We sell camera quadcopters online to survey crews, farms and search teams, and we want one of our own for long looks from the air. It is an unarmed camera aircraft that carries nothing but its own camera, and we plan to sell 20,000 a year.

1. It belongs to the 10 inch class. Customers will fit standard 10 x 5 inch propellers with a 5 mm bore as spares.
2. It takes standard motors (four M3 holes on a 19 mm circle) and standard flight boards (holes on a 30.5 mm square), so that our service desk can use stock parts.
3. Each rotor pulls 30 N at full throttle, for gusts and quick climbs.
4. It hovers for at least 30 minutes on one charge. Take-off mass is 3 kg at most.
5. The battery is full at 25.2 V, to suit our chargers. A crew changes it in the field without tools.
6. The pilot sees live video. The camera turns in flight from straight down to at least 20 degrees above level.
7. One person can pick it up and carry it with one hand, near its balance point, with the propellers stopped.
8. It works in full summer sun, at 0 to 40 °C, in dry weather.
9. Packed, it fits a space of 450 x 350 x 180 mm. The propellers and anything else that a customer can refit in ten minutes may be off.
10. In its carton it survives a 1 m drop. The battery has to pass UN 38.3, or no carrier will take it.
11. Most returns will follow a crash. A customer must be able to change a propeller or a broken arm with hand tools and without soldering.

**Design reasoning**

**What hovering and full throttle ask for**

I start at the mass limit. At 3 kg each rotor holds 7.4 N. A 254 mm disc needs at least T^1.5/√(2ρA) = 57 W for that, and I assume that 45 % of the battery's power arrives as this ideal power. Four rotors then take about 500 W. Thirty minutes at 80 % discharge calls for 315 Wh.

Full throttle sets the current. At 30 N the ideal power is 466 W a rotor, or about 720 W at the shaft. At 14,000 rpm that is 0.49 N m. Four motors at 85 % efficiency draw about 160 A from 21.6 V.

Six lithium-ion cells in series give 25.2 V full. With 21700 cells of 5 Ah, two in parallel would be lighter and could still hover long enough, but they give only 120 A for ten seconds. Three in parallel give 180 A and 324 Wh. So the pack has eighteen cells and weighs about 1.4 kg, more than half the aircraft.

**Where the pack goes**

On top, the pack would leave the view downward free, but it would take the place of the handhold. Underneath, it leaves the roof free, and the propellers turn about 140 mm up. I put it underneath. The price is that landings go into the pack as long as the aircraft has no legs, and that the camera sees it when looking down.

At full throttle everything on board feels 120 N / 2.5 kg = 48 m/s², so the pack pulls with 67 N. Three releasable straps of 540 N hold it against a foam pad, so two are left if one is knocked open. A plain cable tie as the spare would have to be cut and renewed at every change.

**Arms that can be replaced**

A single X-shaped plate has the fewest joints, but one crash scraps it. Folding arms pack smaller, but the hinge would have to hold 30 N x 177 mm = 5.3 N m without play. Fixed arms already fit the packing space, so I take four separate flat arms, clamped between two 3 mm plates.

The motors stand 336 mm apart across and 276 mm along, which leaves 22 mm between front and rear propeller tips. Each arm is 14 x 6 mm in aluminium 7075-T6. At the outer root screw it bears 5,310 / 64.8 = 82 MPa, and about twice that at the hole's edge, against a yield of about 500 MPa. Its tip lifts about 3 mm. With motor and propeller it rings near 42 Hz, below the 105 Hz at which the rotors turn in hover. A 4 mm arm would lift 10 mm.

Two dowels set each arm's angle. Screws alone, with 0.2 mm of play over 13 mm, would let the motor wander 2.7 mm each way. A sideways knock of 50 N at the motor would load a dowel with 730 N, so a 2 mm brace joins front and rear arm on each side.

Carbon laminate would save over 40 % of the plates' mass. I choose aluminium because it can be stamped at this volume and holds pressed dowels, and because the flight time allows it. Stamping asks for flat pieces, and small or precise holes are drilled, milled or reamed afterwards. One arm serves all four corners, turned over for two of them. One face always lies up under a clockwise rotor and the other under an anticlockwise one, so each face has its own arrow with CW or CCW, 3 mm high, laser-marked through the anodising beside the motor leads.

**Rotors**

The motors are bought 3115 outrunners, 900 rpm a volt, without gears. They give 0.3 N m steadily and 0.5 N m in bursts, against the 0.49 N m needed, so there is no reserve at full throttle. Their maker has to confirm the bearings for 30 N of thrust. Each has a 50 A controller channel, and 0.49 N m at 900 rpm a volt takes 46 A.

Our propellers are moulded in PA6-GF30, with a trailing edge of 0.6 mm so that the mould fills, and a reamed 5.02 mm bore. At full throttle each blade root carries 15 N of thrust and the pull of 14,000 rpm. Whether it holds when the nylon is warm and moist has to be worked out. The thread on the shaft starts 6 mm above the seat, so the nut also clamps a spare with a lower hub.

**A camera that looks down**

Tilting the whole aircraft can't hold a view, and a two-axis gimbal adds a motor that the brief doesn't need. One tilt axis in a fork at the nose is enough, from 30 degrees up to 90 down. Even if a 30 g camera unit hung wholly at its front face, 16 mm from the axis, it would ask for 0.03 x 48 x 0.016 = 0.023 N m at full throttle. The micro servo gives 0.04 N m rated and 0.12 at stall. The other side turns in a 6 x 10 x 3 mm ball bearing on a hollow brass sleeve, and the camera's lead runs through the sleeve, so it twists instead of bending.

The fork is moulded in PA6-GF30 for stiffness. Camera box and tray are ASA, which stands sunlight. The wedges and tail holder are PA6, which takes knocks. These mouldings have walls of about 2 mm and draft on their faces.

**Boards, leads and antennas**

Speed controller and flight controller stand on the 30.5 mm pattern. Their screws end 4 mm below the roof of a 26 mm deck. The video transmitter sits ahead of them and the receiver behind. Phase leads run along the arms under ties. The battery leads are 10 AWG with an XT90 plug, rated 90 A steady, so the flight controller allows 160 A for only 5 s.

The two video antennas hang outboard under the front arms, below the propellers, and unscrew. Two control dipoles at the tail stand at right angles, behind the metal of the roof. A moulded tray covers the windows over the boards. It is 55 mm wide and overhangs the roof, so it is also the handhold.

**Building and mending it**

The middle plate comes first, with its dowels and press nuts. Arms and bottom plate go on upside down. Then come boards, pack plate, braces, motors, camera unit, tail holder, roof and tray, antennas, and last the pack and propellers. To change an arm, the customer takes off the pack, cuts the arm's ties and undoes sixteen screws: eight at the roots, four at the brace, which lies under the arm and has to come off first, and four at the motor. The motor stays on its leads.

**Check against the brief**

The changes I call for in the last paragraph aren't in the model below yet, and each of them holds up its release.

1. Propellers: met, 10 x 5 inch on a 5 mm seat. Nothing stops a customer from fitting the wrong hand, so the arrow on each arm shows which way its rotor turns, and the flight controller stops the motors if, before lifting off, the aircraft leans 10 degrees further than it stood.
2. Standard patterns: met, 19 mm and 30.5 mm.
3. 30 N a rotor: to be tested, and only for 5 s. The motors' rated 0.3 N m gives about 18 N steadily. The 160 A counts on 21.6 V under load. If the pack sags lower, 30 N takes more than the flight controller lets pass, so the sag at 53 A a cell has to be worked out first.
4. Hover: about 40 minutes calculated at 2.5 kg, to be tested. Mass: estimated at 2.5 kg, to be weighed when complete. Leads could take it to 2.7 kg, which still gives about 36 minutes. That leaves 0.3 kg for the legs and other parts I call for, and at 3 kg it would hover for about 31 minutes. On a 40 °C day the air is 8 % thinner and that falls just below 30, so these parts must weigh less than 0.3 kg, and the hover test has to be flown with them on.
5. 25.2 V: met. Change without tools: met, as the three straps and the XT90 plug open by hand.
6. Live video: wired from the camera to both antennas, to be tested in flight. Camera: met, 90 degrees down and 30 up. Looking down, the pack enters the picture about 23 degrees behind the centre. Looking ahead, a lens wider than about 75 degrees shows blade tips. Only a lens under about 46 degrees high and 75 wide keeps both out, so its angle must be settled with you before release.
7. One-hand carrying: to be tested. The tray lies over the balance point, but fingers have only 17 mm of height between its edges and the motor leads. If that is too tight, the tray has to stand higher.
8. Sun and heat: to be tested. Servo, motors and boards have no seal, so rain is excluded. Cold: open. At 0 °C the cells give less charge, and the mass that 30 minutes then allow has to be worked out from their data.
9. Packing: met, about 383 x 313 x 155 mm with propellers and antennas off. With the antennas on it is 480 mm wide.
10. Carton drop: to be tested. UN 38.3: missed as long as the pack has neither a fuse nor a charge cut-off, and to be tested once it has both.
11. Repairs: met for propellers and arms. A new motor needs soldering.

Three trade-offs can't stay. The pack has no fuse or protection board, because a trip would stop all rotors in flight. It needs a fuse that carries 160 A for 5 s but opens on a short circuit, and a board that cuts off only the charger. Which fuse does both, and where fuse and board fit in the pack, has to be worked out. There is no satellite receiver, and if the radio link is lost the motors stop and the aircraft falls. It must get one with a compass, and then fly home and land by itself. The compass's place has to be worked out, since even in hover the power leads make a field about twice as strong as the Earth's on the roof above them. It also lands on a foot only 69 mm wide, so a slope or a gust can tip it. Legs under the four arms must widen the stance and keep the pack off the ground, within the 25 mm of height that packing leaves. Their mass, their way past the antenna stalks under the front motors and their place in the camera's view have to be worked out.

design.py (build123d, millimetres) builds the pieces and their assembly, and ends with product, the parts list, where each made piece names the folder of its shop programs. Its other words: bodies: what moves as one, the first standing still; joins: how the copies of a body hold; joints: a tree, each at 0 in the pose drawn; cables: drawn only; order: each copy with the way it comes from, and how far; show: about six seconds of the product at work; yearly: how many are made in a year; spec: the ratings, loads, sizes and flows of such a product; drives: what moves each axis; tools: tool points with their payload; balances: it walks, flies, swims or balances. Part 1 of 3:

FILE: design.py
"""Camera quadcopter, 10 inch class: braced X frame, four bought outrunners, tilting nose camera, 6S3P pack. Unarmed."""

from functools import cache
from math import atan2, cos, degrees, radians, sin, sqrt, tan

from build123d import *


UP = (Align.CENTER, Align.CENTER, Align.MIN)
DOWN = (Align.CENTER, Align.CENTER, Align.MAX)
SIDES = (-1, 1)
CORNERS = [(-1, -1), (1, -1), (1, 1), (-1, 1)]  # front left, front right, rear right, rear left

# ---- Mouldings: draft of outer faces and of deep cores, wall, rib, blend at the floor of a pocket
DRAFT, CORE_DRAFT, WALL, RIB, BLEND = 1, 0.6, 2, 1.2, 0.8
LEAN, CORE_LEAN = tan(radians(DRAFT)), tan(radians(CORE_DRAFT))

# ---- Pack: eighteen 21700 cells, six in series and three in parallel
CELL_D, CELL_L, CELL_PITCH = 21.2, 70.3, 22.6
COLUMNS, ROWS = 3, 6
PACK_Y = -4.5  # keeps the centre of mass near the middle of the rotors
STRIP_W, STRIP_R, WINDOW_R = 12, 3, 1
LINK_T, STRIP_T = 0.3, 0.46  # a link plate shares the current among three bridges; a strip carries all of it, on 5.5 mm2
BUTTON_D, BUTTON_H, CELL_RING = 9, 0.4, (11.5, 20.2)  # the insulating ring lies flush with the button
SHEET_T, SHEET_INSET, WRAP_T, WRAP_EDGE, VALLEY_R = 1.5, 2, 0.4, 2, 16
HOLDER_H, HOLDER_BORE, HOLDER_WALL, HOLDER_LEAN, HOLDER_LEAD_IN = 6, 21.4, 1, 0.06, 0.3
LIP_T, LIP_W, LIP_DRAFT, CORE_D, VALLEY_CORE = 1, 10.2, 3, 8, (2.6, 6.6, 5)  # valley core: diameter, place outside the row, depth
TAB_Y, TAB_L, TAB_R, TAB_LAP = 13.4, 15, 0.5, 12  # solder tab of a terminal strip, from the last cell's axis and top
BLOCK_Y, BLOCK_WALL, BLOCK_FOOT, WELL_W, WELL_L = (10, 21), 1.6, 2, 13.4, 22  # terminal block
BLOCK_CORE = (6, 12.8)  # hollow between the wells: width, y of its floor
POWER_D, POWER_HOLE = 5, 5.3  # 10 AWG silicone lead
BALANCE_DROP, BALANCE_NOTCH = 26, 2
STRAP_W, STRAP_T, STRAP_HEAD, STRAP_HEAD_X = 7.6, 1.3, (11.8, 12, 7.6), 27  # their heads lie on the pack plate's edge, where tail and release are free
CREST_R = HOLDER_BORE / 2 + HOLDER_WALL + WRAP_T
VALLEY_OUT = sqrt((CREST_R + VALLEY_R) ** 2 - (CELL_PITCH / 2) ** 2)
PACK_H = CELL_L + 2 * (LIP_T + SHEET_T + WRAP_T)
PACK_Z = STRAP_T
CELL_Z = PACK_Z + WRAP_T + SHEET_T + LIP_T
CELL_TOP = CELL_Z + CELL_L
CELL_XS = [(i - (COLUMNS - 1) / 2) * CELL_PITCH for i in range(COLUMNS)]
CELL_YS = [(j - (ROWS - 1) / 2) * CELL_PITCH for j in range(ROWS)]
STRAP_YS = [PACK_Y + k * CELL_PITCH for k in (-1, 0, 1)]  # any two hold the pack if the third is knocked open
BLOCK_W, BLOCK_TOP, BLOCK_LOW = CELL_PITCH + WELL_W + 2 * BLOCK_WALL, LIP_T + SHEET_T, -WELL_L - BLOCK_FOOT
PACK_LEAD_Y = TAB_Y + STRIP_T + POWER_D / 2

PLATE_T, ARM_T, BRACE_T, DECK = 3, 6, 2, 26
PACK_PLATE_T = 2
PAD_T, PAD_FREE, SPACER_L, SPACER_D = 4.6, 7, 9, 6  # the straps squeeze the pad by a third
M2_CLEAR, M3_CLEAR, PRESS_NUT_HOLE, ACCESS_D = 2.4, 3.2, 4.2, 7
PACK_PLATE_Z = PACK_Z + PACK_H + PAD_T
BOTTOM_Z = PACK_PLATE_Z + PACK_PLATE_T + SPACER_L
ARM_TOP = BOTTOM_Z + PLATE_T + ARM_T
DECK_Z = ARM_TOP + PLATE_T
TOP_Z = DECK_Z + DECK
ROOF_Z = TOP_Z + PLATE_T
MOTOR_X, MOTOR_Y, SWEEP = 168, 138, 34

# Arm: s runs outward from the motor's axis, t toward the brace
ARM_W = 14
ARM_PAD = [(-22, 7, 12), (-6.5, 16.3, 3), (0, 12.3, 2.5), (5, 16.3, 3), (27.5, 2, 1.5)]
ARM_LUG = [(-84, 7, 3), (-76.5, 14.5, 2), (-61, 14.5, 2), (-55, 7, 3)]
ARM_WINDOW = [(15, -6, 1.5), (26, 0, 1.5), (15, 6, 1.5)]
ROOT_SCREWS, ROOT_GAP = (-190, -177), 0.1
ROOT_DOWELS, DOWEL_D, DOWEL_L = (-197, -183.5), 2.5, 12  # ISO 2338; two set each arm's angle
DOWEL_TIGHT, DOWEL_SLIP, DOWEL_CLEAR = 2.48, 2.53, 2.7  # holes in the middle plate, arm and bottom plate
BRACE_SCREWS, BRACE_T_OFF = (-72.5, -63.5), 10
MOTOR_PCD, MOTOR_OPENING = 19, 8  # motor base, four M3 on a 19 mm circle
BRACE_IN, BRACE_WAIST, BRACE_OUT, BRACE_END_T = 107.5, 118, 126, 5.5
BRACE_WINDOW = [(116, 63, 1.4), (119, 63, 1.4), (120.6, 83, 1.5), (115.8, 83, 1.5)]

# Half outlines of the plates: x, y, corner radius
WAIST = [(17, -56, 8), (30.5, -36, 5), (21.5, -27, 8), (21.5, 27, 8), (30.5, 36, 5), (17, 56, 8)]
MIDDLE_OUTLINE = [(22, -94.5, 4), (22, -76, 4), (17, -70, 4), *WAIST, (17, 98, 8), (14.5, 109, 4)]
PACK_PLATE_OUTLINE = [(27, -58, 6), (27, 58, 6)]
TOP_OUTLINE = [(0, -88, 10), (9, -92.5, 3), (10.5, -98.5, 1), (17, -96.5, 6), (22.5, -88.5, 3), (17.4, -81, 6), (17.4, -47, 6), (20.5, -39, 4),
               (20.5, -26, 6), (15.5, -14, 10), (15.5, 57, 20), (12.6, 77, 10), (17.5, 89.5, 3), (13.8, 102, 8), (13, 109.5, 2.5), (6.4, 110, 2), (6.2, 99.5, 3), (0, 96.5, 8)]
TOP_WINDOWS = [(-78.5, -44.5), (50, 78)]  # from y, to y
WINDOW_W, WINDOW_POINT = 9.4, 5
ROOF_WINDOWS = [(0, -11, 21, 28), (0, 22, 21, 30)]  # under the tray: x, y, width, length
TAIL_HOLE, TAIL_HOLE_Y, TAIL_PIN_HOLE, TAIL_PIN_X = 8, 90, 2, 7
NOSE_POST, TRAY_POST_Y, TAIL_POST = (16.3, -89), 44, (10, 104)
STANDOFF_FLATS, STANDOFF_FACE, STANDOFF_THREAD, EDGE = 5, 4.8, 9.5, 0.3  # hexagonal
POST_POCKET, POST_PROUD = 5.3, 0.25  # fork and tail holder key their posts, and end short of the top plate
FORK_SCREW, TAIL_SCREW, FOOT_D, FOOT_PILOT = (NOSE_POST[0], -81), (0, 102), 6.2, 2.3  # both are screwed down on the middle plate
STACK_PITCH, VTX_PITCH, VTX_Y = 30.5, 20, -57  # standard 30.5 and 20 mm board patterns
MIDDLE_WINDOWS, PACK_WINDOW, STRAP_NOTCH = [(0, 0, 20, 28), (0, 65, 22, 24), (0, -82, 18, 13)], (34, 44), 2

# ---- Motor, size 3115, bought whole, balanced and tested; heights from the top of the arm. Its bearings are not drawn
BELL_D, BELL_LOW, BELL_TOP, CAP_T = 37, 7, 31, 2
RING_BORE, CAP_RECESS = 35, 32.5
VENTS, VENT, VENT_PCD, VENT_CHAMFER = 5, (5.2, 8.4), 24, 0.7  # oval: along the radius, across it
SEAT_D, SEAT_TOP, SEAT_CONE = 11, 35.5, (15.6, 1.6, 2.5)  # the cap rises to the seat in a cone: diameter, height, blend
SEAT_TEETH, SEAT_TOOTH = 18, 0.3  # they bite into the propeller's hub
BASE_D, BASE_T, SCALLOP_R, SCALLOP_AT = 25, 4.5, 5, 15.3
STATOR_D, STATOR_LOW, STATOR_H, STATOR_BORE, STATOR_SHOULDER, TEETH = 31, 10, 15, 14, 16, 12
YOKE_D, TOOTH_W, SHOE_W, SHOE_T, COIL, COIL_END = 17.5, 2.4, 6.4, 1, 1.1, 2
MAGNET_T = 1.7  # fourteen poles, north and south in turn, drawn as one ring
SHAFT_D, SHAFT_PLAY, COLLAR_D, RETAINER_Z, RETAINER_H = 5, 0.05, 6.8, 4, 2
STUD, STUD_PLAIN = 12.5, 6  # M5 from 6 above the seat, so that the nut clamps any hub of 6.5 to 8.5
PROP_NUT = (6, 8.2, 0.5, 4)  # reduced hexagon: flats, flange, its rim, height
STATOR_TOP = STATOR_LOW + STATOR_H
CAP_LOW = BELL_TOP - CAP_T

# ---- Propeller, 10 x 5 inch. Stations: radius, width, slope, thickness, sweep
HUB_D, HUB_H, HUB_EDGE, HUB_DRAFT = 16.5, 8.5, 2, 1
HUB_BORE, HUB_LEAD_IN = 5.02, 0.4  # reamed for the motor's 5 mm shaft
HUB_POCKETS, HUB_POCKET_D, HUB_POCKET_PCD, HUB_POCKET_DEPTH = 6, 2.2, 11.5, 6
BLADE_Z, BLADE_LAND, CAMBER = 4, 0.6, 0.04  # the land is the trailing edge, thicker than a propeller maker's so that the mould fills
AEROFOIL = [(0.02, 0.39), (0.08, 0.72), (0.18, 0.94), (0.3, 1), (0.5, 0.9), (0.75, 0.58)]  # share of the width behind the nose, share of the thickness
BLADE = [(4, 9, 0.1, 4, 0), (10, 10, 0.24, 3.8, 0), (21, 14.5, 0.38, 3.2, 0.5), (32, 19, 0.36, 2.8, 1), (44, 22, 0.31, 2.5, 1.3), (56, 23, 0.29, 2.2, 1.4),
         (68, 22.5, 0.27, 2, 1.2), (80, 21, 0.25, 1.8, 0.8), (92, 18.5, 0.22, 1.7, 0.2), (104, 15.5, 0.19, 1.5, -0.6), (116, 11.5, 0.17, 1.3, -1.6), (127, 6, 0.16, 1.1, -3)]
PROP_ANGLES = (-16, 16, -56, 56)

# ---- Wedges under the arms; heights from the top of the arm
WEDGE_DROP = 0.6  # the walls end below the arm's top, so that the ties bear on the arm
WEDGE_W, WEDGE_DEPTH, WEDGE_STRAIGHT, WEDGE_BELLY, WEDGE_TIP = 18, 40, 10, (6.8, -24), 1
WEDGE_ROOM = [(6.3, -19.5), (4.1, -27.5), (0.8, -36.5)]
WEDGE_WALL, POCKET_W = 1.8, 13.4  # the saddle is cored out from under the arm
WEDGE_BEVEL, WEDGE_CORNER = (0.7, 2.4), 2.5  # along the top of each wall, and at its ends
CHANNEL_PLAY, TUNNEL_Z, TUNNEL_H, TUNNEL_W, GROOVE_W, GROOVE_T = 0.15, -14.5, 2, 4.2, 4.8, 0.7
FRONT_WEDGE, FRONT_STEP, FRONT_WEDGE_TIES = (-96, -34), (-54.5, -16.5), (-89, -41)
LUG_POCKET, LUG_T, LUG_KNEE = (-85, -53.9), 4.5, -9  # room for the lug, the brace and its nuts: from s, to s; beyond t
REAR_WEDGE, REAR_WEDGE_TIES = (-116.5, -84.5), (-109.5, -91.5)
JACK_WEB, JACK_Z, JACK_D = (-57.2, -55), -24.8, 4.8  # SSMA bulkhead jack, 10-36 barrel; its nut stands clear of the keel's mouth
JACK_FLATS, JACK_FLANGE, JACK_POCKET, JACK_WASHER, JACK_NUT_H = 7, 2, (7.25, 1.8), (4.9, 8, 0.5), 1.6  # a pocket keys the hexagonal flange
JACK_TAIL, JACK_NUT_S, WEB_LOW = 6, JACK_WEB[1] + JACK_WASHER[2], JACK_Z - 6
FRONT_TIES, REAR_TIES = (-31, -102, -135, -160), (-31, -121, -157)
LEAD_D, LEAD_PITCH, LEAD_Z, SLEEVE, SLEEVE_H = 2.2, 2.3, 1.5, (-34, -20), 3
COAX_D, COAX_T = 1.8, -4.7

# ---- Antennas
PLUG, BOOT_END, STALK_D, CAP_S, CAP_D, CAP_L, DROOP = (-52.5, -46.8), -39, 3.6, 51, 43, 25.5, 1.2
DIPOLE_X, DIPOLE_Y, DIPOLE_DROP, DIPOLE_L, DIPOLE_BODY = 16.3, 135.5, 1.6, 50, (3, 11)
TAIL_T, TAIL_SLEEVE_D, TAIL_WEB, TAIL_FOOT_CORE = 7, 9, 2.2, (3.4, 13)  # foot's core: diameter, depth
TAIL_ARM = [(0, 85, 0), (11.5, 85, 3), (14.5, 98, 25), (20.2, 113, 30), (20.2, 124, 0), (12.4, 124, 0), (12.4, 115, 10), (5, 108, 6), (5, 95.5, 2), (0, 95.5, 0)]
TAIL_HOLLOW = [(9.9, 86.8, 1.5), (13, 99.4, 1.2), (6.8, 99.4, 1.2), (6.8, 93.7, 3.5)]  # under the cross bar
TAIL_POCKET = [(8.2, 108.8, 1), (13.6, 108.8, 1), (13.6, 114, 1)]  # under each arm
TAIL_SLOT = (16, 108, 116)  # the lead drops through the groove's floor: x, from y, to y
TAIL_WAY = [(DIPOLE_X, 116, DIPOLE_DROP), (TAIL_SLOT[0], 109, 9.5), (TAIL_SLOT[0], 96, 12), (7.5, 83, 13)]  # each dipole's lead: x, y, drop below the top plate
TAIL_BLOCK_Y, TAIL_GROOVE, DIPOLE_SEAT = (123, 138), 2.4, 3.2
TAIL_WINDOW = (2.9, 2.4, 0.5)  # passes a dipole's lead with its U.FL plug: width, height, corner
LEVEL_BLOCK, UPRIGHT_BLOCK = (11, 1.2, 5), (9, 5, 7)  # width, above, below
UPRIGHT_CROWN, TAPE_BAND = (6, 8, 1), (0.1, 4.6, 0.25)  # crown: width, length, height; band: from z, to z, thickness

# ---- Top tray
TRAY_W, TRAY_Y, TRAY_T, TRAY_FLAT, TRAY_RIM, TRAY_LAND, TRAY_CORNERS = 54.6, (-39, 48.5), 4, 14, 8.4, 1.4, (9, 3)
TRAY_SEAM = (2.4, 0.4)  # round its base: height, depth. A step, which leaves the mould
TRAY_RIBS, TRAY_BOSS_D, TRAY_HOLE = (-13, 6, 25), 6.6, 3.4

# ---- Camera fork and box
TILT_Y, TILT_Z, TILT_RANGE = -116, 117.5, (-30, 90)
FORK_BACK, FORK_WALL, FORK_W, FORK_RECESS_W = (-94.5, -83), 2.5, 44, 24.6
LEFT_CHEEK, RIGHT_CHEEK, CHEEK_DROP, CHEEK_NOSE, CHEEK_SHOULDER = (-30.5, -22), (18, 26.5), (8, 6.2), 9.6, -98
CHEEK_RUN_OUT, CHEEK_FLOORS = (-104, -92.5), (-24.2, -21, 20.6)  # left and right; the cheeks are cored out from the sides down to these x
BOSS_D, BOSS_END, BOSS_BORE, BOSS_NOTCH = 16, -36.5, 11, (4.2, 7)
BEARING_MR106, PIVOT_SHOULDER, PIVOT_SHOULDER_D = (6, 10, 3), 1.5, 8.6
PIVOT_BORE, PIVOT_FLANGE, SEAT_PLAY, PIVOT_TIGHT, LINER = 3.4, (7.2, 1), 0.03, 0.006, (2.5, 3.5)  # the bearing's seat on the sleeve is 6 k5
KNURL_D, KNURL_L, KNURL_RAMP, KNURL_HOLE = 5.5, 6.2, 0.6, 5.47
KNURL_DEPTH = 0.1  # the crests rise as far, to 5.7: they pass the 6 mm bearing and bite into the box
BOX_W, BOX_H, BOX_Y, BOX_R, BOX_WALL, FACE_T = 35, 31, (-13, 11), 2.5, 2, 3
TRUNNION_D, TRUNNION_GAP, BOX_RIB, BOX_RIB_H = 13, 0.4, [(-14, -10), (10.2, -10), (10.2, -0.5), (8.8, -0.5), (8.8, -8.6), (-14, -8.6)], 0.5
FACE_SCREWS, FACE_RELIEF, FACE_CHAMFER, PILOT, PILOT_DEPTH = (30, 26), (5.6, 1.4), 1.4, 1.8, 9
LENS_HOLE, LENS_CONE = 11.4, 14
FACE_LIP, LIP_PLAY, BOX_BOSS_D, BOSS_CORE = (17, 1.2, 1.4), 0.15, 4.8, 2.2  # lips that centre the face plate: length, thickness, height
CAMERA_W, CAMERA_L, CAMERA_PLAY = 19, 16, 0.25  # micro camera, 19 mm body
CAMERA_PAD, CAMERA_PAD_T = (16, 8, 8), BOX_Y[1] - BOX_WALL - BOX_Y[0] - CAMERA_L  # foam that presses the camera on the face plate: free size, fitted thickness
NEST_RIB_AT, BOX_VENT, BOX_VENT_PITCH = 8, (1.8, 7), (3.4, 16)
HORN_D, HORN_L, HORN_REACH, HORN_W, HORN_T, SPLINE_D = 6.4, 3, 7, 3.6, 1.4, 3.9
SERVO_L, SERVO_W, SERVO_AXIS, SERVO_UP, SERVO_EAR, SERVO_DOWN, SERVO_COLLAR, SERVO_HOLE = 20, 8.6, 4.3, 5.3, 1.2, 10, 3, 2.6
SERVO_SCREWS = (-SERVO_AXIS - SERVO_HOLE, SERVO_L - SERVO_AXIS + SERVO_HOLE)
SERVO_BEVEL = (3, 1.2)
BOARD_W, BOARD_H, BOARD_T, BOARD_HOLES, BOARD_Y = 23, 23, 1.6, [(-8.3, 8.3), (8.3, -8.3)], -87.5
BOARD_Z, BOARD_HOLE, BOARD_BOSS_D = DECK_Z + DECK / 2, 2.4, 5
BOARD_PLUGS = {"J1": (2, 7.8), "J2": (-7, 1.8), "J3": (6.5, 1.8)}  # flight controller 5 pins, servo 3, camera 4, so that no plug fits another socket
PIVOT_X = LEFT_CHEEK[1] - PIVOT_SHOULDER - BEARING_MR106[2]
PIVOT_L = BOX_WALL - BOX_W / 2 - PIVOT_X

# ---- Bought electronics
NUT_H, GROMMET_D, GROMMET_FLANGE, PCB_T, STACK_HOLE = 2.4, 6.4, 3, 1.6, 4
GROMMET_H = 2 * GROMMET_FLANGE + PCB_T
ESC_W, FC_W, ESC_PAD_X, ESC_PAD_YS, POWER_PAD = 46, 38, 21, (2.5, 7.5, 12.5), (4.5, 21)
ESC_Z = DECK_Z + NUT_H + GROMMET_FLANGE
FC_Z = ESC_Z + GROMMET_H
CAPACITOR_D, CAPACITOR_L, CAPACITOR_Y = 10, 25, 29
RELIEF_X, RELIEF_Y, RELIEF_Z = 5.4, 41.5, 11.1  # holes of the tie over capacitor and power leads, and the leads' height there
VTX_W, VTX_H, VTX_SOCKET = 28, 8, (18, 9, 4.5)
RX_SIZE, RX_Y, TAPE_T = (20, 13, 1), 85, 1
XT90, XT90_PITCH, XT90_AT, XT90_TURN = (21, 10.3, 26), 11, (-36, 85, 101.5), (14, -17, 117)
XT90_NOSE, XT90_SOCKET, XT90_CUP, XT90_WALL = 11, 16, 4, 1
XT90_MOUTH, XT90_SHEATH, MOUTH_PITCH = (16.4, 6.4, 2.4), 9, 9  # the sheath narrows to its mouth: length, width, corner


def arm_xy(s, t=0):
    """A place on the rear right arm, in plan."""
    return MOTOR_X + s * cos(radians(SWEEP)) + t * sin(radians(SWEEP)), MOTOR_Y + s * sin(radians(SWEEP)) - t * cos(radians(SWEEP))


def fourfold(x, y):
    return [(sx * x, sy * y) for sx, sy in CORNERS]


def pair(x, y):
    return [(-x, y), (x, y)]


def outline(corners):
    """A face from corners (x, y, radius)."""
    with BuildSketch(mode=Mode.PRIVATE) as sketch:
        with BuildLine():
            FilletPolyline([c[:2] for c in corners], radius=[c[2] for c in corners], close=True)
        make_face()
    face = sketch.sketch.face()
    return face if face.normal_at().Z > 0 else -face


def symmetric(half):
    """A face from the corners of its right half."""
    return outline([*(c for c in half if c[0] or c[2]), *((-x, y, r) for x, y, r in reversed(half) if x)])


def hexagon(flats, turn=30):
    """Two flats face X, or Y if it is not turned."""
    return RegularPolygon(flats / 2, 6, major_radius=False, rotation=turn)


def turned(points):
    """A section (radius, z, and a blend if it has one) to revolve about Z."""
    return Plane.XZ * outline([(*point, 0)[:3] for point in points])


def rounded(x0, x1, y0, y1, r=0):
    return outline([(x0, y0, r), (x1, y0, r), (x1, y1, r), (x0, y1, r)])


def centred(x, y, w, h, r=0):
    return rounded(x - w / 2, x + w / 2, y - h / 2, y + h / 2, r)


def disc(x, y, d):
    return Face(Wire.make_circle(d / 2, Plane((x, y, 0))))


def six_flats(x, y, flats):
    """Two flats face X."""
    return outline([(x + flats / sqrt(3) * sin(radians(60 * k)), y + flats / sqrt(3) * cos(radians(60 * k)), 0) for k in range(6)])


def drafted(face, start, end, plane=Plane.XY, draft=DRAFT, blend=0):
    """A face extruded between two offsets of a plane. It narrows by the draft toward the end, whose edges are blended."""
    solid = Solid.extrude(face, (0, 0, abs(end - start)))
    solid = solid.draft(solid.faces().sort_by(Axis.Z)[1:-1], Plane.XY, draft)
    if blend:
        solid = solid.fillet(blend, solid.faces().sort_by(Axis.Z)[-1].edges())
    return plane.location * Pos(0, 0, start) * (solid if end > start else solid.mirror(Plane.XY))


INNER_SCREWS, OUTER_SCREWS = (fourfold(*arm_xy(s)) for s in ROOT_SCREWS)
TRAY_POSTS = [*INNER_SCREWS[:2], *pair(INNER_SCREWS[1][0], TRAY_POST_Y)]
END_POSTS = [*pair(*NOSE_POST), *pair(*TAIL_POST)]
POSTS = [*TRAY_POSTS, *END_POSTS]
PLATE_NUTS = [*INNER_SCREWS[2:], *OUTER_SCREWS]
DOWELS = [place for s in ROOT_DOWELS for place in fourfold(*arm_xy(s))]
FOOT_SCREWS = [*pair(*FORK_SCREW), TAIL_SCREW]
STACK_SCREWS = fourfold(STACK_PITCH / 2, STACK_PITCH / 2)
VTX_HOLES = fourfold(VTX_PITCH / 2, VTX_PITCH / 2)
VTX_ACCESS = pair(VTX_PITCH / 2, VTX_Y + VTX_PITCH / 2)
BRACE_HOLES = [(x, sy * y) for sy in SIDES for x, y in (arm_xy(s, BRACE_T_OFF) for s in BRACE_SCREWS)]


# ======== Frame


def make_arm():
    """Each face has a laser-marked arrow, not drawn: one face lies up under clockwise rotors, the other under anticlockwise ones."""
    half = ARM_W / 2
    root = [((ROOT_GAP - MOTOR_X - t * sin(radians(SWEEP))) / cos(radians(SWEEP)), t, 2) for t in (half, -half)]
    with BuildPart() as arm:
        with BuildSketch():
            add(outline([root[1], *((s, -t, r) for s, t, r in ARM_PAD), *reversed(ARM_PAD), *reversed(ARM_LUG), root[0]]))
            add(outline(ARM_WINDOW), mode=Mode.SUBTRACT)
        extrude(amount=ARM_T)
        Hole(MOTOR_OPENING / 2)
        with PolarLocations(MOTOR_PCD / 2, 4, 45):
            Hole(M3_CLEAR / 2)
        with Locations(*[(s, 0) for s in ROOT_SCREWS], *[(s, BRACE_T_OFF) for s in BRACE_SCREWS]):
            Hole(M3_CLEAR / 2)
        with Locations(*[(s, 0) for s in ROOT_DOWELS]):
            Hole(DOWEL_SLIP / 2)
    return arm.part


def make_brace():
    x0, y0 = arm_xy(0, BRACE_END_T)
    inner, outer = ((x, y0 + (x - x0) * tan(radians(SWEEP))) for x in (BRACE_IN, BRACE_OUT))
    with BuildPart() as brace:
        with BuildSketch() as plan:
            with BuildLine():
                Polyline((outer[0], -outer[1]), (inner[0], -inner[1]), inner, outer)
                ThreePointArc(outer, (BRACE_WAIST, 0), (outer[0], -outer[1]))
            make_face()
            fillet(plan.vertices(), 3)
            for side in SIDES:
                add(outline([(x, side * y, r) for x, y, r in BRACE_WINDOW]), mode=Mode.SUBTRACT)
        extrude(amount=BRACE_T)
        with Locations(*BRACE_HOLES):
            Hole(M3_CLEAR / 2)
    return brace.part


def make_middle_plate():
    with BuildPart() as plate:
        with BuildSketch():
            add(symmetric(MIDDLE_OUTLINE))
            for x, y, w, h in MIDDLE_WINDOWS:
                with Locations((x, y)):
                    RectangleRounded(w, h, 3, mode=Mode.SUBTRACT)
        extrude(amount=PLATE_T)
        with Locations(*POSTS, *STACK_SCREWS, *FOOT_SCREWS, *pair(RELIEF_X, RELIEF_Y)):
            Hole(M3_CLEAR / 2)
        with Locations(*PLATE_NUTS):
            Hole(PRESS_NUT_HOLE / 2)
        with Locations(*DOWELS):
            Hole(DOWEL_TIGHT / 2)
        with Locations(*[(x, VTX_Y + y) for x, y in VTX_HOLES]):
            Hole(M2_CLEAR / 2)
    return plate.part


def make_bottom_plate():
    with BuildPart() as plate:
        with BuildSketch():
            add(symmetric(WAIST))
            RectangleRounded(*MIDDLE_WINDOWS[0][2:], 3, mode=Mode.SUBTRACT)
        extrude(amount=PLATE_T)
        with Locations(*INNER_SCREWS, *OUTER_SCREWS):
            Hole(M3_CLEAR / 2)
        with Locations(*DOWELS):
            Hole(DOWEL_CLEAR / 2)
        with Locations(*STACK_SCREWS, *TRAY_POSTS[2:], *VTX_ACCESS):
            Hole(ACCESS_D / 2)
    return plate.part


def make_top_plate():
    with BuildPart() as plate:
        with BuildSketch():
            add(symmetric(TOP_OUTLINE))
            for y0, y1 in TOP_WINDOWS:
                add(symmetric([(0, y0, 2), (WINDOW_W / 2, y0 + WINDOW_POINT, 2), (WINDOW_W / 2, y1 - WINDOW_POINT, 2), (0, y1, 2)]), mode=Mode.SUBTRACT)
            for window in ROOF_WINDOWS:
                add(centred(*window, 4), mode=Mode.SUBTRACT)
        extrude(amount=PLATE_T)
        with Locations(*POSTS):
            Hole(M3_CLEAR / 2)
        with Locations((0, TAIL_HOLE_Y)):
            Hole(TAIL_HOLE / 2)
        with Locations(*pair(TAIL_PIN_X, TAIL_HOLE_Y)):
            Hole(TAIL_PIN_HOLE / 2)
    return plate.part


def make_pack_plate():
    """Notched for the straps."""
    front, rear = PACK_PLATE_OUTLINE
    x, low = front[0], front[0] - STRAP_NOTCH
    notches = [c for y in STRAP_YS for half in [STRAP_W / 2 + 1.5] for c in ((x, y - half - 2, 2), (low, y - half, 2), (low, y + half, 2), (x, y + half + 2, 2))]
    with BuildPart() as plate:
        with BuildSketch():
            add(symmetric([front, *notches, rear]))
            RectangleRounded(*PACK_WINDOW, 5, mode=Mode.SUBTRACT)
        extrude(amount=PACK_PLATE_T)
        with Locations(*OUTER_SCREWS):
            Hole(M3_CLEAR / 2)
        with Locations(*INNER_SCREWS, *VTX_ACCESS):  # a key reaches the inner root screws and the transmitter's
            Hole(ACCESS_D / 2)
    return plate.part


PAD_OUTLINE = [(6.5, -56, 4), (6.5, -26, 3), (22, -26, 4), (22, 26, 4), (6.5, 26, 3), (6.5, 56, 4)]  # leaves every screw free


def make_pack_pad():
    with BuildPart() as pad:
        with BuildSketch():
            add(symmetric(PAD_OUTLINE))
        extrude(amount=PAD_FREE)
    return pad.part


def make_standoff():
    face = STANDOFF_FACE / 2
    with BuildPart() as post:
        with BuildSketch():
            hexagon(STANDOFF_FLATS, 0)
        extrude(amount=DECK)
        revolve(turned([(0, 0), (face, 0), (face + 1, 1), (face + 1, DECK - 1), (face, DECK), (0, DECK)]), Axis.Z, mode=Mode.INTERSECT)
        Cylinder(2.5 / 2, DECK, align=UP, mode=Mode.SUBTRACT)
        with Locations((0, 0, STANDOFF_THREAD / 2), (0, 0, DECK - STANDOFF_THREAD / 2)):
            Cylinder(3 / 2, STANDOFF_THREAD, mode=Mode.SUBTRACT)
    return post.part


def trough(drop):
    """All that lies under the tray's hollow face, lowered by drop."""
    half, edge = TRAY_W / 2 + 1, TRAY_W / 2 - TRAY_SEAM[1] - TRAY_LAND
    with BuildPart(mode=Mode.PRIVATE) as under:
        with BuildSketch(Plane.XZ):
            with BuildLine():
                Polyline((edge, TRAY_RIM - drop), (half, TRAY_RIM - drop), (half, 0), (0, 0), (0, TRAY_T - drop), (TRAY_FLAT, TRAY_T - drop))
                TangentArc((TRAY_FLAT, TRAY_T - drop), (edge, TRAY_RIM - drop), tangent=(1, 0))
            make_face()
            mirror(about=Plane.YZ)
        extrude(amount=TRAY_Y[1] + 1, both=True)
    return under.part


def tray_plan(inset):
    (y0, y1), half = TRAY_Y, TRAY_W / 2 - inset
    return symmetric([(half, y0 + inset, TRAY_CORNERS[0] - inset), (half, y1 - inset, max(TRAY_CORNERS[1] - inset, 1.4))])


def make_tray():
    (y0, y1), (seam, step) = TRAY_Y, TRAY_SEAM
    ribs = [*(centred(0, y, TRAY_W, RIB + 0.2) for y in TRAY_RIBS), *(rounded(x - RIB / 2, x + RIB / 2, y0, y1) for x, _ in TRAY_POSTS[:2])]
    with BuildPart() as room:  # cored out from below, with ribs and four bosses
        add(drafted(tray_plan(WALL + step), 0, TRAY_RIM))
        add(trough(WALL), mode=Mode.INTERSECT)
        roof = [face for face in room.faces() if face.normal_at().Z > 0.5]
        fillet([edge for face in roof for edge in face.edges() if sum(edge in other.edges() for other in roof) == 1], BLEND)
        add([drafted(face, TRAY_RIM - WALL, -1) for face in (*ribs, *(disc(x, y, TRAY_BOSS_D) for x, y in TRAY_POSTS))], mode=Mode.SUBTRACT)
    with BuildPart() as tray:
        add([drafted(tray_plan(0), 0, seam, draft=3 * DRAFT), drafted(tray_plan(step), 0, TRAY_RIM + 1)])
        add(trough(0), mode=Mode.INTERSECT)
        add(room.part, mode=Mode.SUBTRACT)
        add([drafted(disc(x, y, TRAY_HOLE + 0.1), 0, TRAY_T + 1, draft=CORE_DRAFT) for x, y in TRAY_POSTS], mode=Mode.SUBTRACT)
    return tray.part


# ======== Motor, one bought unit


def make_motor_base():
    bore, pocket, tube = SHAFT_D / 2 + SHAFT_PLAY, MOTOR_OPENING / 2, STATOR_BORE / 2
    with BuildPart() as base:
        revolve(turned([(pocket, 0), (BASE_D / 2, 0), (BASE_D / 2, BASE_T), (STATOR_SHOULDER / 2, BASE_T), (STATOR_SHOULDER / 2, STATOR_LOW), (tube, STATOR_LOW),
                        (tube, STATOR_TOP), (bore, STATOR_TOP), (bore, RETAINER_Z), (pocket, RETAINER_Z)]), Axis.Z)
        with PolarLocations(SCALLOP_AT, 4):
            Cylinder(SCALLOP_R, BASE_T, align=UP, mode=Mode.SUBTRACT)
        with PolarLocations(MOTOR_PCD / 2, 4, 45):
            Cylinder(3 / 2, BASE_T, align=UP, mode=Mode.SUBTRACT)
    return base.part


def make_bell_cap():
    spigot, bore = RING_BORE / 2, SHAFT_D / 2
    with BuildPart() as vent:
        for z, grow in ((CAP_LOW, 0), (BELL_TOP - VENT_CHAMFER, 0), (BELL_TOP, VENT_CHAMFER)):
            with BuildSketch(Plane.XY.offset(z)):
                Ellipse(VENT[0] / 2 + grow, VENT[1] / 2 + grow)
        loft(ruled=True)
    with BuildPart() as cap:
        revolve(turned([(bore, CAP_LOW), (CAP_RECESS / 2, CAP_LOW), (CAP_RECESS / 2, STATOR_TOP), (spigot, STATOR_TOP), (spigot, CAP_LOW), (BELL_D / 2, CAP_LOW),
                        (BELL_D / 2, BELL_TOP - EDGE), (BELL_D / 2 - EDGE, BELL_TOP), (SEAT_CONE[0] / 2, BELL_TOP, SEAT_CONE[2]), (SEAT_D / 2, BELL_TOP + SEAT_CONE[1]),
                        (SEAT_D / 2, SEAT_TOP), (bore, SEAT_TOP)]), Axis.Z)
        with PolarLocations(VENT_PCD / 2, VENTS):
            add(vent.part, mode=Mode.SUBTRACT)
        with Locations((0, 0, SEAT_TOP)):
            with PolarLocations(SEAT_D / 2, SEAT_TEETH):
                Box(SEAT_D / 2, sqrt(2) * SEAT_TOOTH, sqrt(2) * SEAT_TOOTH, rotation=(45, 0, 0), mode=Mode.SUBTRACT)
    return cap.part


def make_flux_ring():
    """With its magnets."""
    inner, outer, poles = RING_BORE / 2, BELL_D / 2, RING_BORE / 2 - MAGNET_T
    with BuildPart() as ring:
        revolve(turned([(inner, BELL_LOW), (outer, BELL_LOW), (outer, CAP_LOW - EDGE), (outer - EDGE, CAP_LOW), (inner, CAP_LOW),
                        (inner, STATOR_TOP), (poles, STATOR_TOP), (poles, STATOR_LOW), (inner, STATOR_LOW)]), Axis.Z)
    return ring.part


def make_shaft():
    r, collar, low, top = SHAFT_D / 2, COLLAR_D / 2, RETAINER_Z - SHAFT_PLAY, SEAT_TOP + STUD
    with BuildPart() as shaft:
        revolve(turned([(0, low - RETAINER_H), (collar, low - RETAINER_H), (collar, low), (r, low), (r, STATOR_TOP), (collar, STATOR_TOP), (collar, CAP_LOW), (r, CAP_LOW),
                        (r, top - 0.5), (r - 0.5, top), (0, top)]), Axis.Z)
    return shaft.part


def make_stator_core():
    with BuildPart() as core:
        with BuildSketch(Plane.XY.offset(STATOR_LOW)):
            Circle(YOKE_D / 2)
            with PolarLocations(STATOR_D / 2, TEETH):
                Rectangle(STATOR_D / 2, TOOTH_W, align=(Align.MAX, Align.CENTER))
                Rectangle(SHOE_T + 0.3, SHOE_W, align=(Align.MAX, Align.CENTER))
            Circle(STATOR_D / 2, mode=Mode.INTERSECT)
            Circle(STATOR_BORE / 2, mode=Mode.SUBTRACT)
        extrude(amount=STATOR_H)
    return core.part


def make_stator_winding():
    inner, outer = YOKE_D / 2 + 0.4, STATOR_D / 2 - SHOE_T - 0.3
    with BuildPart() as winding:
        for k in range(TEETH):
            with BuildSketch(Plane.YZ.rotated((0, 0, 360 / TEETH * k)).offset(inner)):
                with Locations((0, STATOR_LOW + STATOR_H / 2)):
                    RectangleRounded(TOOTH_W + 2 * COIL, STATOR_H + 2 * COIL_END, COIL_END)
                    Rectangle(TOOTH_W, STATOR_H, mode=Mode.SUBTRACT)
            extrude(amount=outer - inner)
        low = STATOR_LOW - COIL_END
        revolve(turned([(outer - 2.5, low - 0.5), (outer - 0.5, low - 0.5), (outer - 0.5, low + 0.8), (outer - 2.5, low + 0.8)]), Axis.Z)  # phase links
    return winding.part


# ======== Propeller


def blade_stations(hand):
    """The blade along +X: x, middle y, width, slope, thickness. hand 1 turns anticlockwise."""
    return [(r, hand * sweep, w, hand * slope, t) for r, w, slope, t, sweep in BLADE]


def camber_point(station, across, lift=0):
    """A point of a blade's mean line; across runs from -1 to 1 over its width."""
    x, y, w, slope, _ = station
    return Vector(x, y + across * w / 2, BLADE_Z + slope * across * w / 2 + CAMBER * w * (1 - across ** 2) + lift)


def blade_section(station, hand):
    """A cambered aerofoil with a round nose, thickest at three tenths of its width."""
    halves = [*((behind, (share * station[4] + behind ** 2 * BLADE_LAND) / 2) for behind, share in AEROFOIL), (1, BLADE_LAND / 2)]
    top, low = ([camber_point(station, hand * (1 - 2 * behind), way * half) for behind, half in halves] for way in (1, -1))
    steps = [way * sqrt(behind) for way, rows in ((-1, halves[::-1]), (0, [(0, 0)]), (1, halves)) for behind, _ in rows]
    return Face(Wire([Edge.make_spline([*top[::-1], camber_point(station, hand), *low], parameters=steps), Edge.make_line(low[-1], top[-1])]))


def make_propeller(hand):
    lean, r = tan(radians(HUB_DRAFT)), HUB_D / 2
    with BuildPart() as blade:
        loft([blade_section(s, hand) for s in blade_stations(hand)])
    with BuildPart() as propeller:
        hub = [(0, 0, 0), (r - lean * BLADE_Z, 0, 0.6), (r, BLADE_Z, 0), (r - lean * (HUB_H - BLADE_Z), HUB_H, HUB_EDGE), (0, HUB_H, 0)]
        revolve(Plane.XZ * outline(hub), Axis.Z)
        with PolarLocations(0, 2):
            add(blade.part)
        Hole(HUB_BORE / 2)  # 5 mm propeller seat
        Cone(HUB_BORE / 2 + HUB_LEAD_IN, HUB_BORE / 2, HUB_LEAD_IN, align=UP, mode=Mode.SUBTRACT)
        with PolarLocations(HUB_POCKET_PCD / 2, HUB_POCKETS, 30):
            Cone(HUB_POCKET_D / 2, HUB_POCKET_D / 2 - lean * HUB_POCKET_DEPTH, HUB_POCKET_DEPTH, align=UP, mode=Mode.SUBTRACT)
    return propeller.part


def make_propeller_cw():
    return make_propeller(-1)


def make_propeller_ccw():
    return make_propeller(1)


# ======== Wedges, ties and antennas


def keel_room(top=WEDGE_ROOM[0][1]):
    """The section of a keel's hollow, up to a height."""
    with BuildSketch(mode=Mode.PRIVATE) as room:
        with BuildLine():
            Polyline(WEDGE_ROOM[2], (0, WEDGE_ROOM[2][1]), (0, WEDGE_ROOM[0][1]), WEDGE_ROOM[0])
            ThreePointArc(*WEDGE_ROOM)
        make_face()
        mirror(about=Plane.YZ)
        add(rounded(-WEDGE_W, WEDGE_W, -WEDGE_DEPTH, top), mode=Mode.INTERSECT)
        fillet(room.vertices().group_by(Axis.Y)[-1], BLEND)
    face = room.sketch.face()
    return face if face.normal_at().Z > 0 else -face


def saddle_hollows(ends, pockets):
    """The channel for the arm, and the pockets under it: from s, to s, to t, floor."""
    half = ARM_W / 2 + CHANNEL_PLAY + ARM_T * LEAN
    channel = drafted(rounded(ends[0] - 1, ends[1] + 1, -half, half), 0, -ARM_T)
    return [channel, *(drafted(rounded(s0, s1, -POCKET_W / 2, t, 1.2), -ARM_T, floor, blend=BLEND) for s0, s1, t, floor in pockets)]


POCKET_FLOOR = WEDGE_ROOM[0][1] + WEDGE_WALL
REAR_POCKETS = [(REAR_WEDGE[0] + WEDGE_WALL, sum(REAR_WEDGE) / 2 - RIB / 2, POCKET_W / 2, POCKET_FLOOR), (sum(REAR_WEDGE) / 2 + RIB / 2, REAR_WEDGE[1] - WEDGE_WALL, POCKET_W / 2, POCKET_FLOOR)]
FRONT_POCKETS = [(FRONT_WEDGE[0] + WEDGE_WALL, LUG_POCKET[0] - RIB, POCKET_W / 2, POCKET_FLOOR),
                 (LUG_POCKET[0], sum(LUG_POCKET) / 2 - RIB, LUG_T - WEDGE_WALL, POCKET_FLOOR), (sum(LUG_POCKET) / 2, FRONT_STEP[0] - WEDGE_WALL, LUG_T - WEDGE_WALL, POCKET_FLOOR),
                 (LUG_POCKET[1] + RIB, FRONT_WEDGE[1] - WEDGE_WALL, POCKET_W / 2, FRONT_STEP[1] + WEDGE_WALL)]


def wedge(ends, ties, pockets):
    """A keel that straddles an arm, grooved and pierced for two ties."""
    half, tip = WEDGE_W / 2, (WEDGE_TIP, 0.1 - WEDGE_DEPTH)
    with BuildPart(mode=Mode.PRIVATE) as keel:
        with BuildSketch(Plane.YZ.offset(ends[0])):
            with BuildLine():
                Polyline((half, -WEDGE_STRAIGHT), (half, -WEDGE_DROP - WEDGE_BEVEL[1]), (half - WEDGE_BEVEL[0], -WEDGE_DROP), (0, -WEDGE_DROP), (0, -WEDGE_DEPTH), tip)
                ThreePointArc(tip, WEDGE_BELLY, (half, -WEDGE_STRAIGHT))
            make_face()
            mirror(about=Plane.YZ)
        extrude(amount=ends[1] - ends[0])
        with Locations(*[(s, 0, -WEDGE_DROP) for s in ends]):
            Box(sqrt(2) * WEDGE_CORNER, 2 * WEDGE_W, sqrt(2) * WEDGE_CORNER, rotation=(0, 45, 0), mode=Mode.SUBTRACT)
        add(saddle_hollows(ends, pockets), mode=Mode.SUBTRACT)
        for s in ties:
            for side in SIDES:
                add(drafted(rounded(s - GROOVE_W / 2, s + GROOVE_W / 2, TUNNEL_Z - 0.2, 1), side * half, side * (half - GROOVE_T), Plane.XZ, 3 * DRAFT), mode=Mode.SUBTRACT)
                add(drafted(rounded(s - TUNNEL_W / 2, s + TUNNEL_W / 2, TUNNEL_Z, TUNNEL_Z + TUNNEL_H), side * (half - GROOVE_T), side * LUG_T, Plane.XZ), mode=Mode.SUBTRACT)
    return keel.part


def rear_keel_cores():
    """The hollow is drawn from both ends."""
    return [drafted(keel_room(), s, sum(REAR_WEDGE) / 2, Plane.YZ, CORE_DRAFT) for s in REAR_WEDGE]


def front_keel_cores():
    """From the inner end, the hollow and the pocket that keys the jack; from the outer end, the mouth, the drain under the jack's web and the jack's hole."""
    web, mouth = JACK_WEB[0] - JACK_POCKET[1], FRONT_STEP[0]
    return ([drafted(keel_room(), FRONT_WEDGE[0], web, Plane.YZ, CORE_DRAFT), drafted(six_flats(0, JACK_Z, JACK_POCKET[0]), web, JACK_WEB[0], Plane.YZ)],
            [drafted(keel_room(), mouth, JACK_WEB[1], Plane.YZ), drafted(rounded(-1, 1, WEB_LOW - 2.4, WEB_LOW, 0.6), JACK_WEB[1], web, Plane.YZ),
             drafted(disc(0, JACK_Z, JACK_D + 0.3), JACK_WEB[1], JACK_WEB[0], Plane.YZ)])


def make_rear_wedge():
    with BuildPart() as part:
        add(wedge(REAR_WEDGE, REAR_WEDGE_TIES, REAR_POCKETS))
        add(rear_keel_cores(), mode=Mode.SUBTRACT)
    return part.part


def wedge_step():
    """What is left out below the outer end of a front wedge, seen from the side."""
    (s, z), reach = FRONT_STEP, WEDGE_DEPTH
    return outline([(s, -2 * WEDGE_DEPTH, 0), (s + reach, -2 * WEDGE_DEPTH, 0), (s + reach, z + reach * CORE_LEAN, 0), (s, z, 0)])


def make_right_wedge():
    s0, s1 = LUG_POCKET
    lug = outline([(s0, 1, 0), (s0, POCKET_FLOOR, 1.2), (FRONT_STEP[0] - WEDGE_WALL, POCKET_FLOOR, 1.2), (s1, LUG_KNEE, 5), (s1, 1, 0)])
    with BuildPart() as part:
        add(wedge(FRONT_WEDGE, FRONT_WEDGE_TIES, FRONT_POCKETS))
        extrude(Plane.XZ * wedge_step(), amount=WEDGE_W, both=True, mode=Mode.SUBTRACT)
        add(drafted(lug, -WEDGE_W / 2, -LUG_T, Plane.XZ), mode=Mode.SUBTRACT)
        for cores in front_keel_cores():
            add(cores, mode=Mode.SUBTRACT)
    return part.part


def make_left_wedge():
    with BuildPart() as part:
        add(mirror(make_right_wedge(), Plane.XZ, mode=Mode.PRIVATE))
    return part.part


def band(inner, thick, width):
    """A closed strap across X, drawn tight on the corners of a half outline."""
    with BuildPart(mode=Mode.PRIVATE) as strap:
        with BuildSketch(Plane.YZ):
            loop = symmetric([(y, z, 0) for y, z in inner])
            add(Face(loop.outer_wire().offset_2d(thick), [loop.outer_wire()]))
        extrude(amount=width / 2, both=True)
    return strap.part


def make_lead_tie():
    half = ARM_W / 2
    with BuildPart() as tie:
        add(band([(half, -ARM_T), (half, 0), (half - 2, SLEEVE_H)], 0.8, 2.5))
        with Locations((0, half + 0.2, -2.8)):
            Box(4.4, 2.6, 3.4, align=(Align.CENTER, Align.MIN, Align.MIN))
    return tie.part


def make_wedge_tie():
    half = WEDGE_W / 2 - GROOVE_T
    with BuildPart() as tie:
        add(band([(half, TUNNEL_Z + TUNNEL_H), (half, -WEDGE_DROP), (ARM_W / 2, 0)], 1, 3.6))
        with Locations((0, half - 1, 0.5)):
            Box(5.5, 4.5, 2.5, align=UP)
            with Locations((0, 1.9, 0.7)):  # window of the pawl
                Box(3.8, 1.4, 1.2, align=UP, mode=Mode.SUBTRACT)
    return tie.part


def make_relief_tie():
    side, wide, top = CAPACITOR_D / 2, POWER_PAD[0] + POWER_D / 2, RELIEF_Z + POWER_D / 2
    with BuildPart() as tie:
        add(band([(side, -PLATE_T), (side, side), (wide, RELIEF_Z - 0.8), (wide, RELIEF_Z + 1.2), (wide - 1.2, top)], 0.8, 2.5))
        with Locations((0, 0, top + 0.2)):
            Box(4.4, 3.4, 2.6, align=UP)
    return tie.part


def make_lead_sleeve():
    with BuildPart() as sleeve:
        with BuildSketch(Plane.YZ.offset(SLEEVE[0])):
            with Locations((0, LEAD_Z)):
                SlotCenterToCenter(2 * LEAD_PITCH, SLEEVE_H)
                SlotCenterToCenter(2 * LEAD_PITCH, LEAD_D + 0.2, mode=Mode.SUBTRACT)
        extrude(amount=SLEEVE[1] - SLEEVE[0])
    return sleeve.part


def make_antenna_jack():
    flange, tail = JACK_WEB[0], JACK_WEB[0] - JACK_TAIL
    with BuildPart() as jack:
        revolve(turned([(0, tail), (1.5, tail), (1.5, flange), (JACK_D / 2, flange), (JACK_D / 2, PLUG[0] + 3.5), (0, PLUG[0] + 3.5)]), Axis.Z)
        with BuildSketch(Plane.XY.offset(flange)):
            hexagon(JACK_FLATS, 0)
        extrude(amount=-JACK_FLANGE)
    return jack.part

def make_jack_nut():
    with BuildPart() as nut:
        with BuildSketch(Plane.XY.offset(JACK_NUT_S)):
            hexagon(6, 0)
            Circle(JACK_D / 2, mode=Mode.SUBTRACT)
        extrude(amount=JACK_NUT_H)
    return nut.part


def make_antenna_plug():
    with BuildPart() as plug:
        revolve(turned([(JACK_D / 2, PLUG[0]), (2.9, PLUG[0]), (2.9, PLUG[1] - EDGE), (2.6, PLUG[1]), (0, PLUG[1]), (0, PLUG[0] + 3.5), (JACK_D / 2, PLUG[0] + 3.5)]), Axis.Z)
    return plug.part


def make_antenna_boot():
    with BuildPart() as boot:
        revolve(turned([(0, PLUG[1]), (2.3, PLUG[1]), (2.3, PLUG[1] + 3.5), (1.9, BOOT_END), (0, BOOT_END)]), Axis.Z)
    return boot.part


def make_antenna_stalk():
    with BuildPart() as stalk:
        with Locations((0, 0, BOOT_END)):
            Cylinder(STALK_D / 2, CAP_S + 6 - BOOT_END, align=UP)
    return stalk.part


def make_antenna_cap():
    r, end = CAP_D / 2, CAP_S + CAP_L
    with BuildPart() as cap:
        revolve(Plane.XZ * outline([(STALK_D / 2, CAP_S - 6, 0), (2.8, CAP_S - 6, 0), (3.4, CAP_S, 0), (r, CAP_S, 0.8), (r, CAP_S + 11, 20), (r - 1.6, end, 6), (13, end, 0), (12.5, end - 0.4, 0), (0, end - 0.4, 0),
                                    (0, end - 1.4, 0), (r - 2.6, end - 1.4, 5), (r - 1, CAP_S + 11, 20), (r - 1, CAP_S + 1, 0), (STALK_D / 2, CAP_S + 1, 0)]), Axis.Z)
    return cap.part


def make_antenna_element():
    with BuildPart() as element:
        with Locations((0, 0, CAP_S + 6)):
            Cylinder(2.5, 12, align=UP)
        with Locations((0, 0, CAP_S + 12)):
            with PolarLocations(10, 3):
                with Locations(Rot(40, 0, 0)):
                    Torus(8, 0.5)
    return element.part


def make_dipole():
    with BuildPart() as dipole:
        Cylinder(DIPOLE_BODY[0] / 2, DIPOLE_BODY[1])
        Cylinder(0.55, DIPOLE_L)
    return dipole.part


TAIL_BLOCKS = ((DIPOLE_X, LEVEL_BLOCK, 90), (-DIPOLE_X, UPRIGHT_BLOCK, 0))


def tail_seats():
    """Open to the rear: each dipole's seat, the hollow that its hot-melt fills, and the window through which its lead runs on into the groove"""
    (y0, y1), cores = TAIL_BLOCK_Y, []
    for x, (width, above, below), turn in TAIL_BLOCKS:
        hollow = centred(x, -DIPOLE_DROP, width - 2 * WEDGE_WALL, DIPOLE_SEAT, 1) if turn else rounded(x - DIPOLE_SEAT / 2, x + DIPOLE_SEAT / 2, WEDGE_WALL - below, above - WEDGE_WALL, 1)
        r, reach = DIPOLE_SEAT / 2, y1 - DIPOLE_Y
        seat = outline([(-r, -r, r - 0.1), (r, -r, r - 0.1), (r + 0.3, reach + 1, 0), (-r - 0.3, reach + 1, 0)])
        cores += [drafted(hollow, -y1, -y0 - WALL, Plane.XZ, CORE_DRAFT), drafted(centred(x, -DIPOLE_DROP, *TAIL_WINDOW), -y0 - WALL, EDGE - y0, Plane.XZ, CORE_DRAFT),
                  Location((x, DIPOLE_Y, -DIPOLE_DROP), (0, turn, 0)) * Solid.extrude(Pos(0, 0, -width) * seat, (0, 0, 2 * width))]
    return cores


def tail_hollows():
    """Open to the top: the pockets that key the posts, the core of the foot, and each lead's groove and slot."""
    top, wide = -POST_PROUD, POST_POCKET + 2 * DECK * CORE_LEAN
    x, y0, y1 = TAIL_SLOT
    hollows = [drafted(six_flats(*post, wide), top, -DECK, draft=CORE_DRAFT) for post in pair(*TAIL_POST)]
    hollows.append(drafted(disc(*TAIL_SCREW, TAIL_FOOT_CORE[0]), top, -TAIL_FOOT_CORE[1], draft=CORE_DRAFT))
    for side in SIDES:
        left, right = side * DIPOLE_X - TAIL_GROOVE / 2 - 0.3, side * DIPOLE_X + TAIL_GROOVE / 2 + 0.3
        hollows += [drafted(outline([(left, y1 - 4, 1), (right, y1 - 4, 1), (right, TAIL_BLOCK_Y[0], 0), (left, TAIL_BLOCK_Y[0], 0)]), top, WALL - TAIL_T),
                    drafted(rounded(side * x - TAIL_GROOVE / 2, side * x + TAIL_GROOVE / 2, y0, y1, 1), top, -TAIL_T)]
    return hollows


def make_tail_holder():
    """Heights from the underside of the top plate. It is widest at the top of its arms."""
    (y0, y1), top = TAIL_BLOCK_Y, -POST_PROUD
    with BuildPart() as holder:
        add(drafted(symmetric(TAIL_ARM), top, -TAIL_T))
        add(drafted(symmetric(TAIL_HOLLOW), -TAIL_T, top - WALL, blend=BLEND), mode=Mode.SUBTRACT)
        add([drafted(outline([(side * x, y, r) for x, y, r in TAIL_POCKET]), -TAIL_T, top - WALL) for side in SIDES], mode=Mode.SUBTRACT)
        legs = [*(disc(*post, TAIL_SLEEVE_D) for post in pair(*TAIL_POST)), centred(0, TAIL_POST[1], 2 * TAIL_POST[0], TAIL_WEB), disc(*TAIL_SCREW, FOOT_D + 0.5)]
        add([drafted(face, top, -DECK, draft=CORE_DRAFT) for face in legs])  # sleeves, web and foot
        for x, (width, above, below), _ in TAIL_BLOCKS:
            add([drafted(rounded(x - width / 2, x + width / 2, y0, y1), top, end) for end in (above, -below)])
        (width, length, high), above = UPRIGHT_CROWN, UPRIGHT_BLOCK[1]
        add(drafted(centred(-DIPOLE_X, y1 - length / 2 - EDGE, width, length), above, above + high, draft=3 * DRAFT))
        add(tail_hollows(), mode=Mode.SUBTRACT)
        add(tail_seats(), mode=Mode.SUBTRACT)
        add(drafted(disc(*TAIL_SCREW, FOOT_PILOT + 0.1), -DECK, -TAIL_FOOT_CORE[1], draft=CORE_DRAFT), mode=Mode.SUBTRACT)
    return holder.part


def make_dipole_tape():
    """Closes the upright dipole's seat."""
    (y0, y1), (z0, z1, thick) = TAIL_BLOCK_Y, TAPE_BAND
    middle = (-DIPOLE_X, (y0 + y1) / 2)
    with BuildPart() as tape:
        add(drafted(centred(*middle, UPRIGHT_BLOCK[0] + 2 * thick, y1 - y0 + 2 * thick, thick), z0, z1))
        add(drafted(centred(*middle, UPRIGHT_BLOCK[0], y1 - y0), -POST_PROUD, UPRIGHT_BLOCK[1]), mode=Mode.SUBTRACT)
    return tape.part


# ======== Camera unit; most pieces have their origin on the tilt axis


FORK_Y0, FORK_Y1, FORK_SHOULDER, FOOT_Y = (y - TILT_Y for y in (*FORK_BACK, CHEEK_SHOULDER, FORK_SCREW[1]))
FORK_LOW, FORK_TOP = DECK_Z - TILT_Z, TOP_Z - POST_PROUD - TILT_Z
RUN_OUTS = [[(LEFT_CHEEK[0], CHEEK_RUN_OUT[0] - TILT_Y), (-FORK_W / 2 - 0.5, FORK_Y1)], [(RIGHT_CHEEK[1], CHEEK_RUN_OUT[1] - TILT_Y), (FORK_W / 2, FORK_Y1)]]


def cheek_profile(nose, drop, nose_r):
    y1 = FORK_Y1 + 1
    return outline([(nose, -drop, 0), (FORK_SHOULDER - 2, -drop, 3), (FORK_Y0, FORK_LOW, 0), (y1, FORK_LOW, 0), (y1, FORK_TOP, 0), (FORK_SHOULDER, FORK_TOP, 4), (nose, CHEEK_DROP[0], nose_r)])


def fork_flank(side):
    """All that lies outside a cheek, which runs out toward the body."""
    (x0, y0), (x1, y1) = RUN_OUTS[side > 0]
    plan = outline([(x0, -DECK, 0), (x0, y0, 0), (x1, y1, 0), (x1, y1 + DECK / 2, 0), (side * FORK_W * 2, y1 + DECK / 2, 0), (side * FORK_W * 2, -DECK, 0)])
    return Solid.extrude(Pos(0, 0, -DECK) * plan, (0, 0, 2 * DECK))


def left_cheek_cores():
    face, low, top = LEFT_CHEEK[0], FORK_LOW + WALL, FORK_TOP - WALL
    ahead = outline([(BOSS_D / 2 + 0.4, WALL - CHEEK_DROP[0], 1.2), (FORK_SHOULDER - 1.2, WALL - CHEEK_DROP[0], 3), (FORK_Y0, low + 1.5, 1), (FORK_Y0, top, 1.2), (FORK_SHOULDER, top, 3), (BOSS_D / 2 + 0.4, top - 3, 1.2)])
    return [drafted(ahead, face, CHEEK_FLOORS[0], Plane.YZ, blend=BLEND), drafted(rounded(FORK_Y0 + WALL, FORK_Y1 - WALL, low, top, 1.2), face, CHEEK_FLOORS[1], Plane.YZ, blend=BLEND)]


def right_cheek_cores():
    """The servo's window and its screws' pilots, and the pocket above and behind them."""
    face, low, top = RIGHT_CHEEK[1], FORK_LOW + WALL, FORK_TOP - WALL
    behind, above = SERVO_SCREWS[1] + PILOT / 2 + WEDGE_WALL, SERVO_W / 2 + WALL
    pocket = outline([(behind, low, 1.2), (FORK_Y1 - WALL, low, 1.2), (FORK_Y1 - WALL, top, 1.2), (FORK_SHOULDER, top, 3), (SERVO_AXIS, top - 2.5, 1), (SERVO_AXIS, above, 1), (behind, above, 3)])
    through = [centred(SERVO_L / 2 - SERVO_AXIS, 0, SERVO_L + 0.6, SERVO_W + 0.6, 0.8), *(disc(y, 0, PILOT) for y in SERVO_SCREWS)]
    return [drafted(pocket, face, CHEEK_FLOORS[2], Plane.YZ, blend=BLEND), *(drafted(f, face, RIGHT_CHEEK[0], Plane.YZ, CORE_DRAFT) for f in through)]


def pivot_way():
    """Through the shoulder that stops the bearing."""
    return drafted(disc(0, 0, PIVOT_SHOULDER_D), LEFT_CHEEK[1] - PIVOT_SHOULDER, LEFT_CHEEK[1], Plane.YZ)


def board_recess():
    return drafted(centred(0, 0, FORK_RECESS_W + 0.4, 2 * DECK), -FORK_Y1 - 1, -FORK_Y0 - FORK_WALL, Plane.XZ, blend=BLEND)
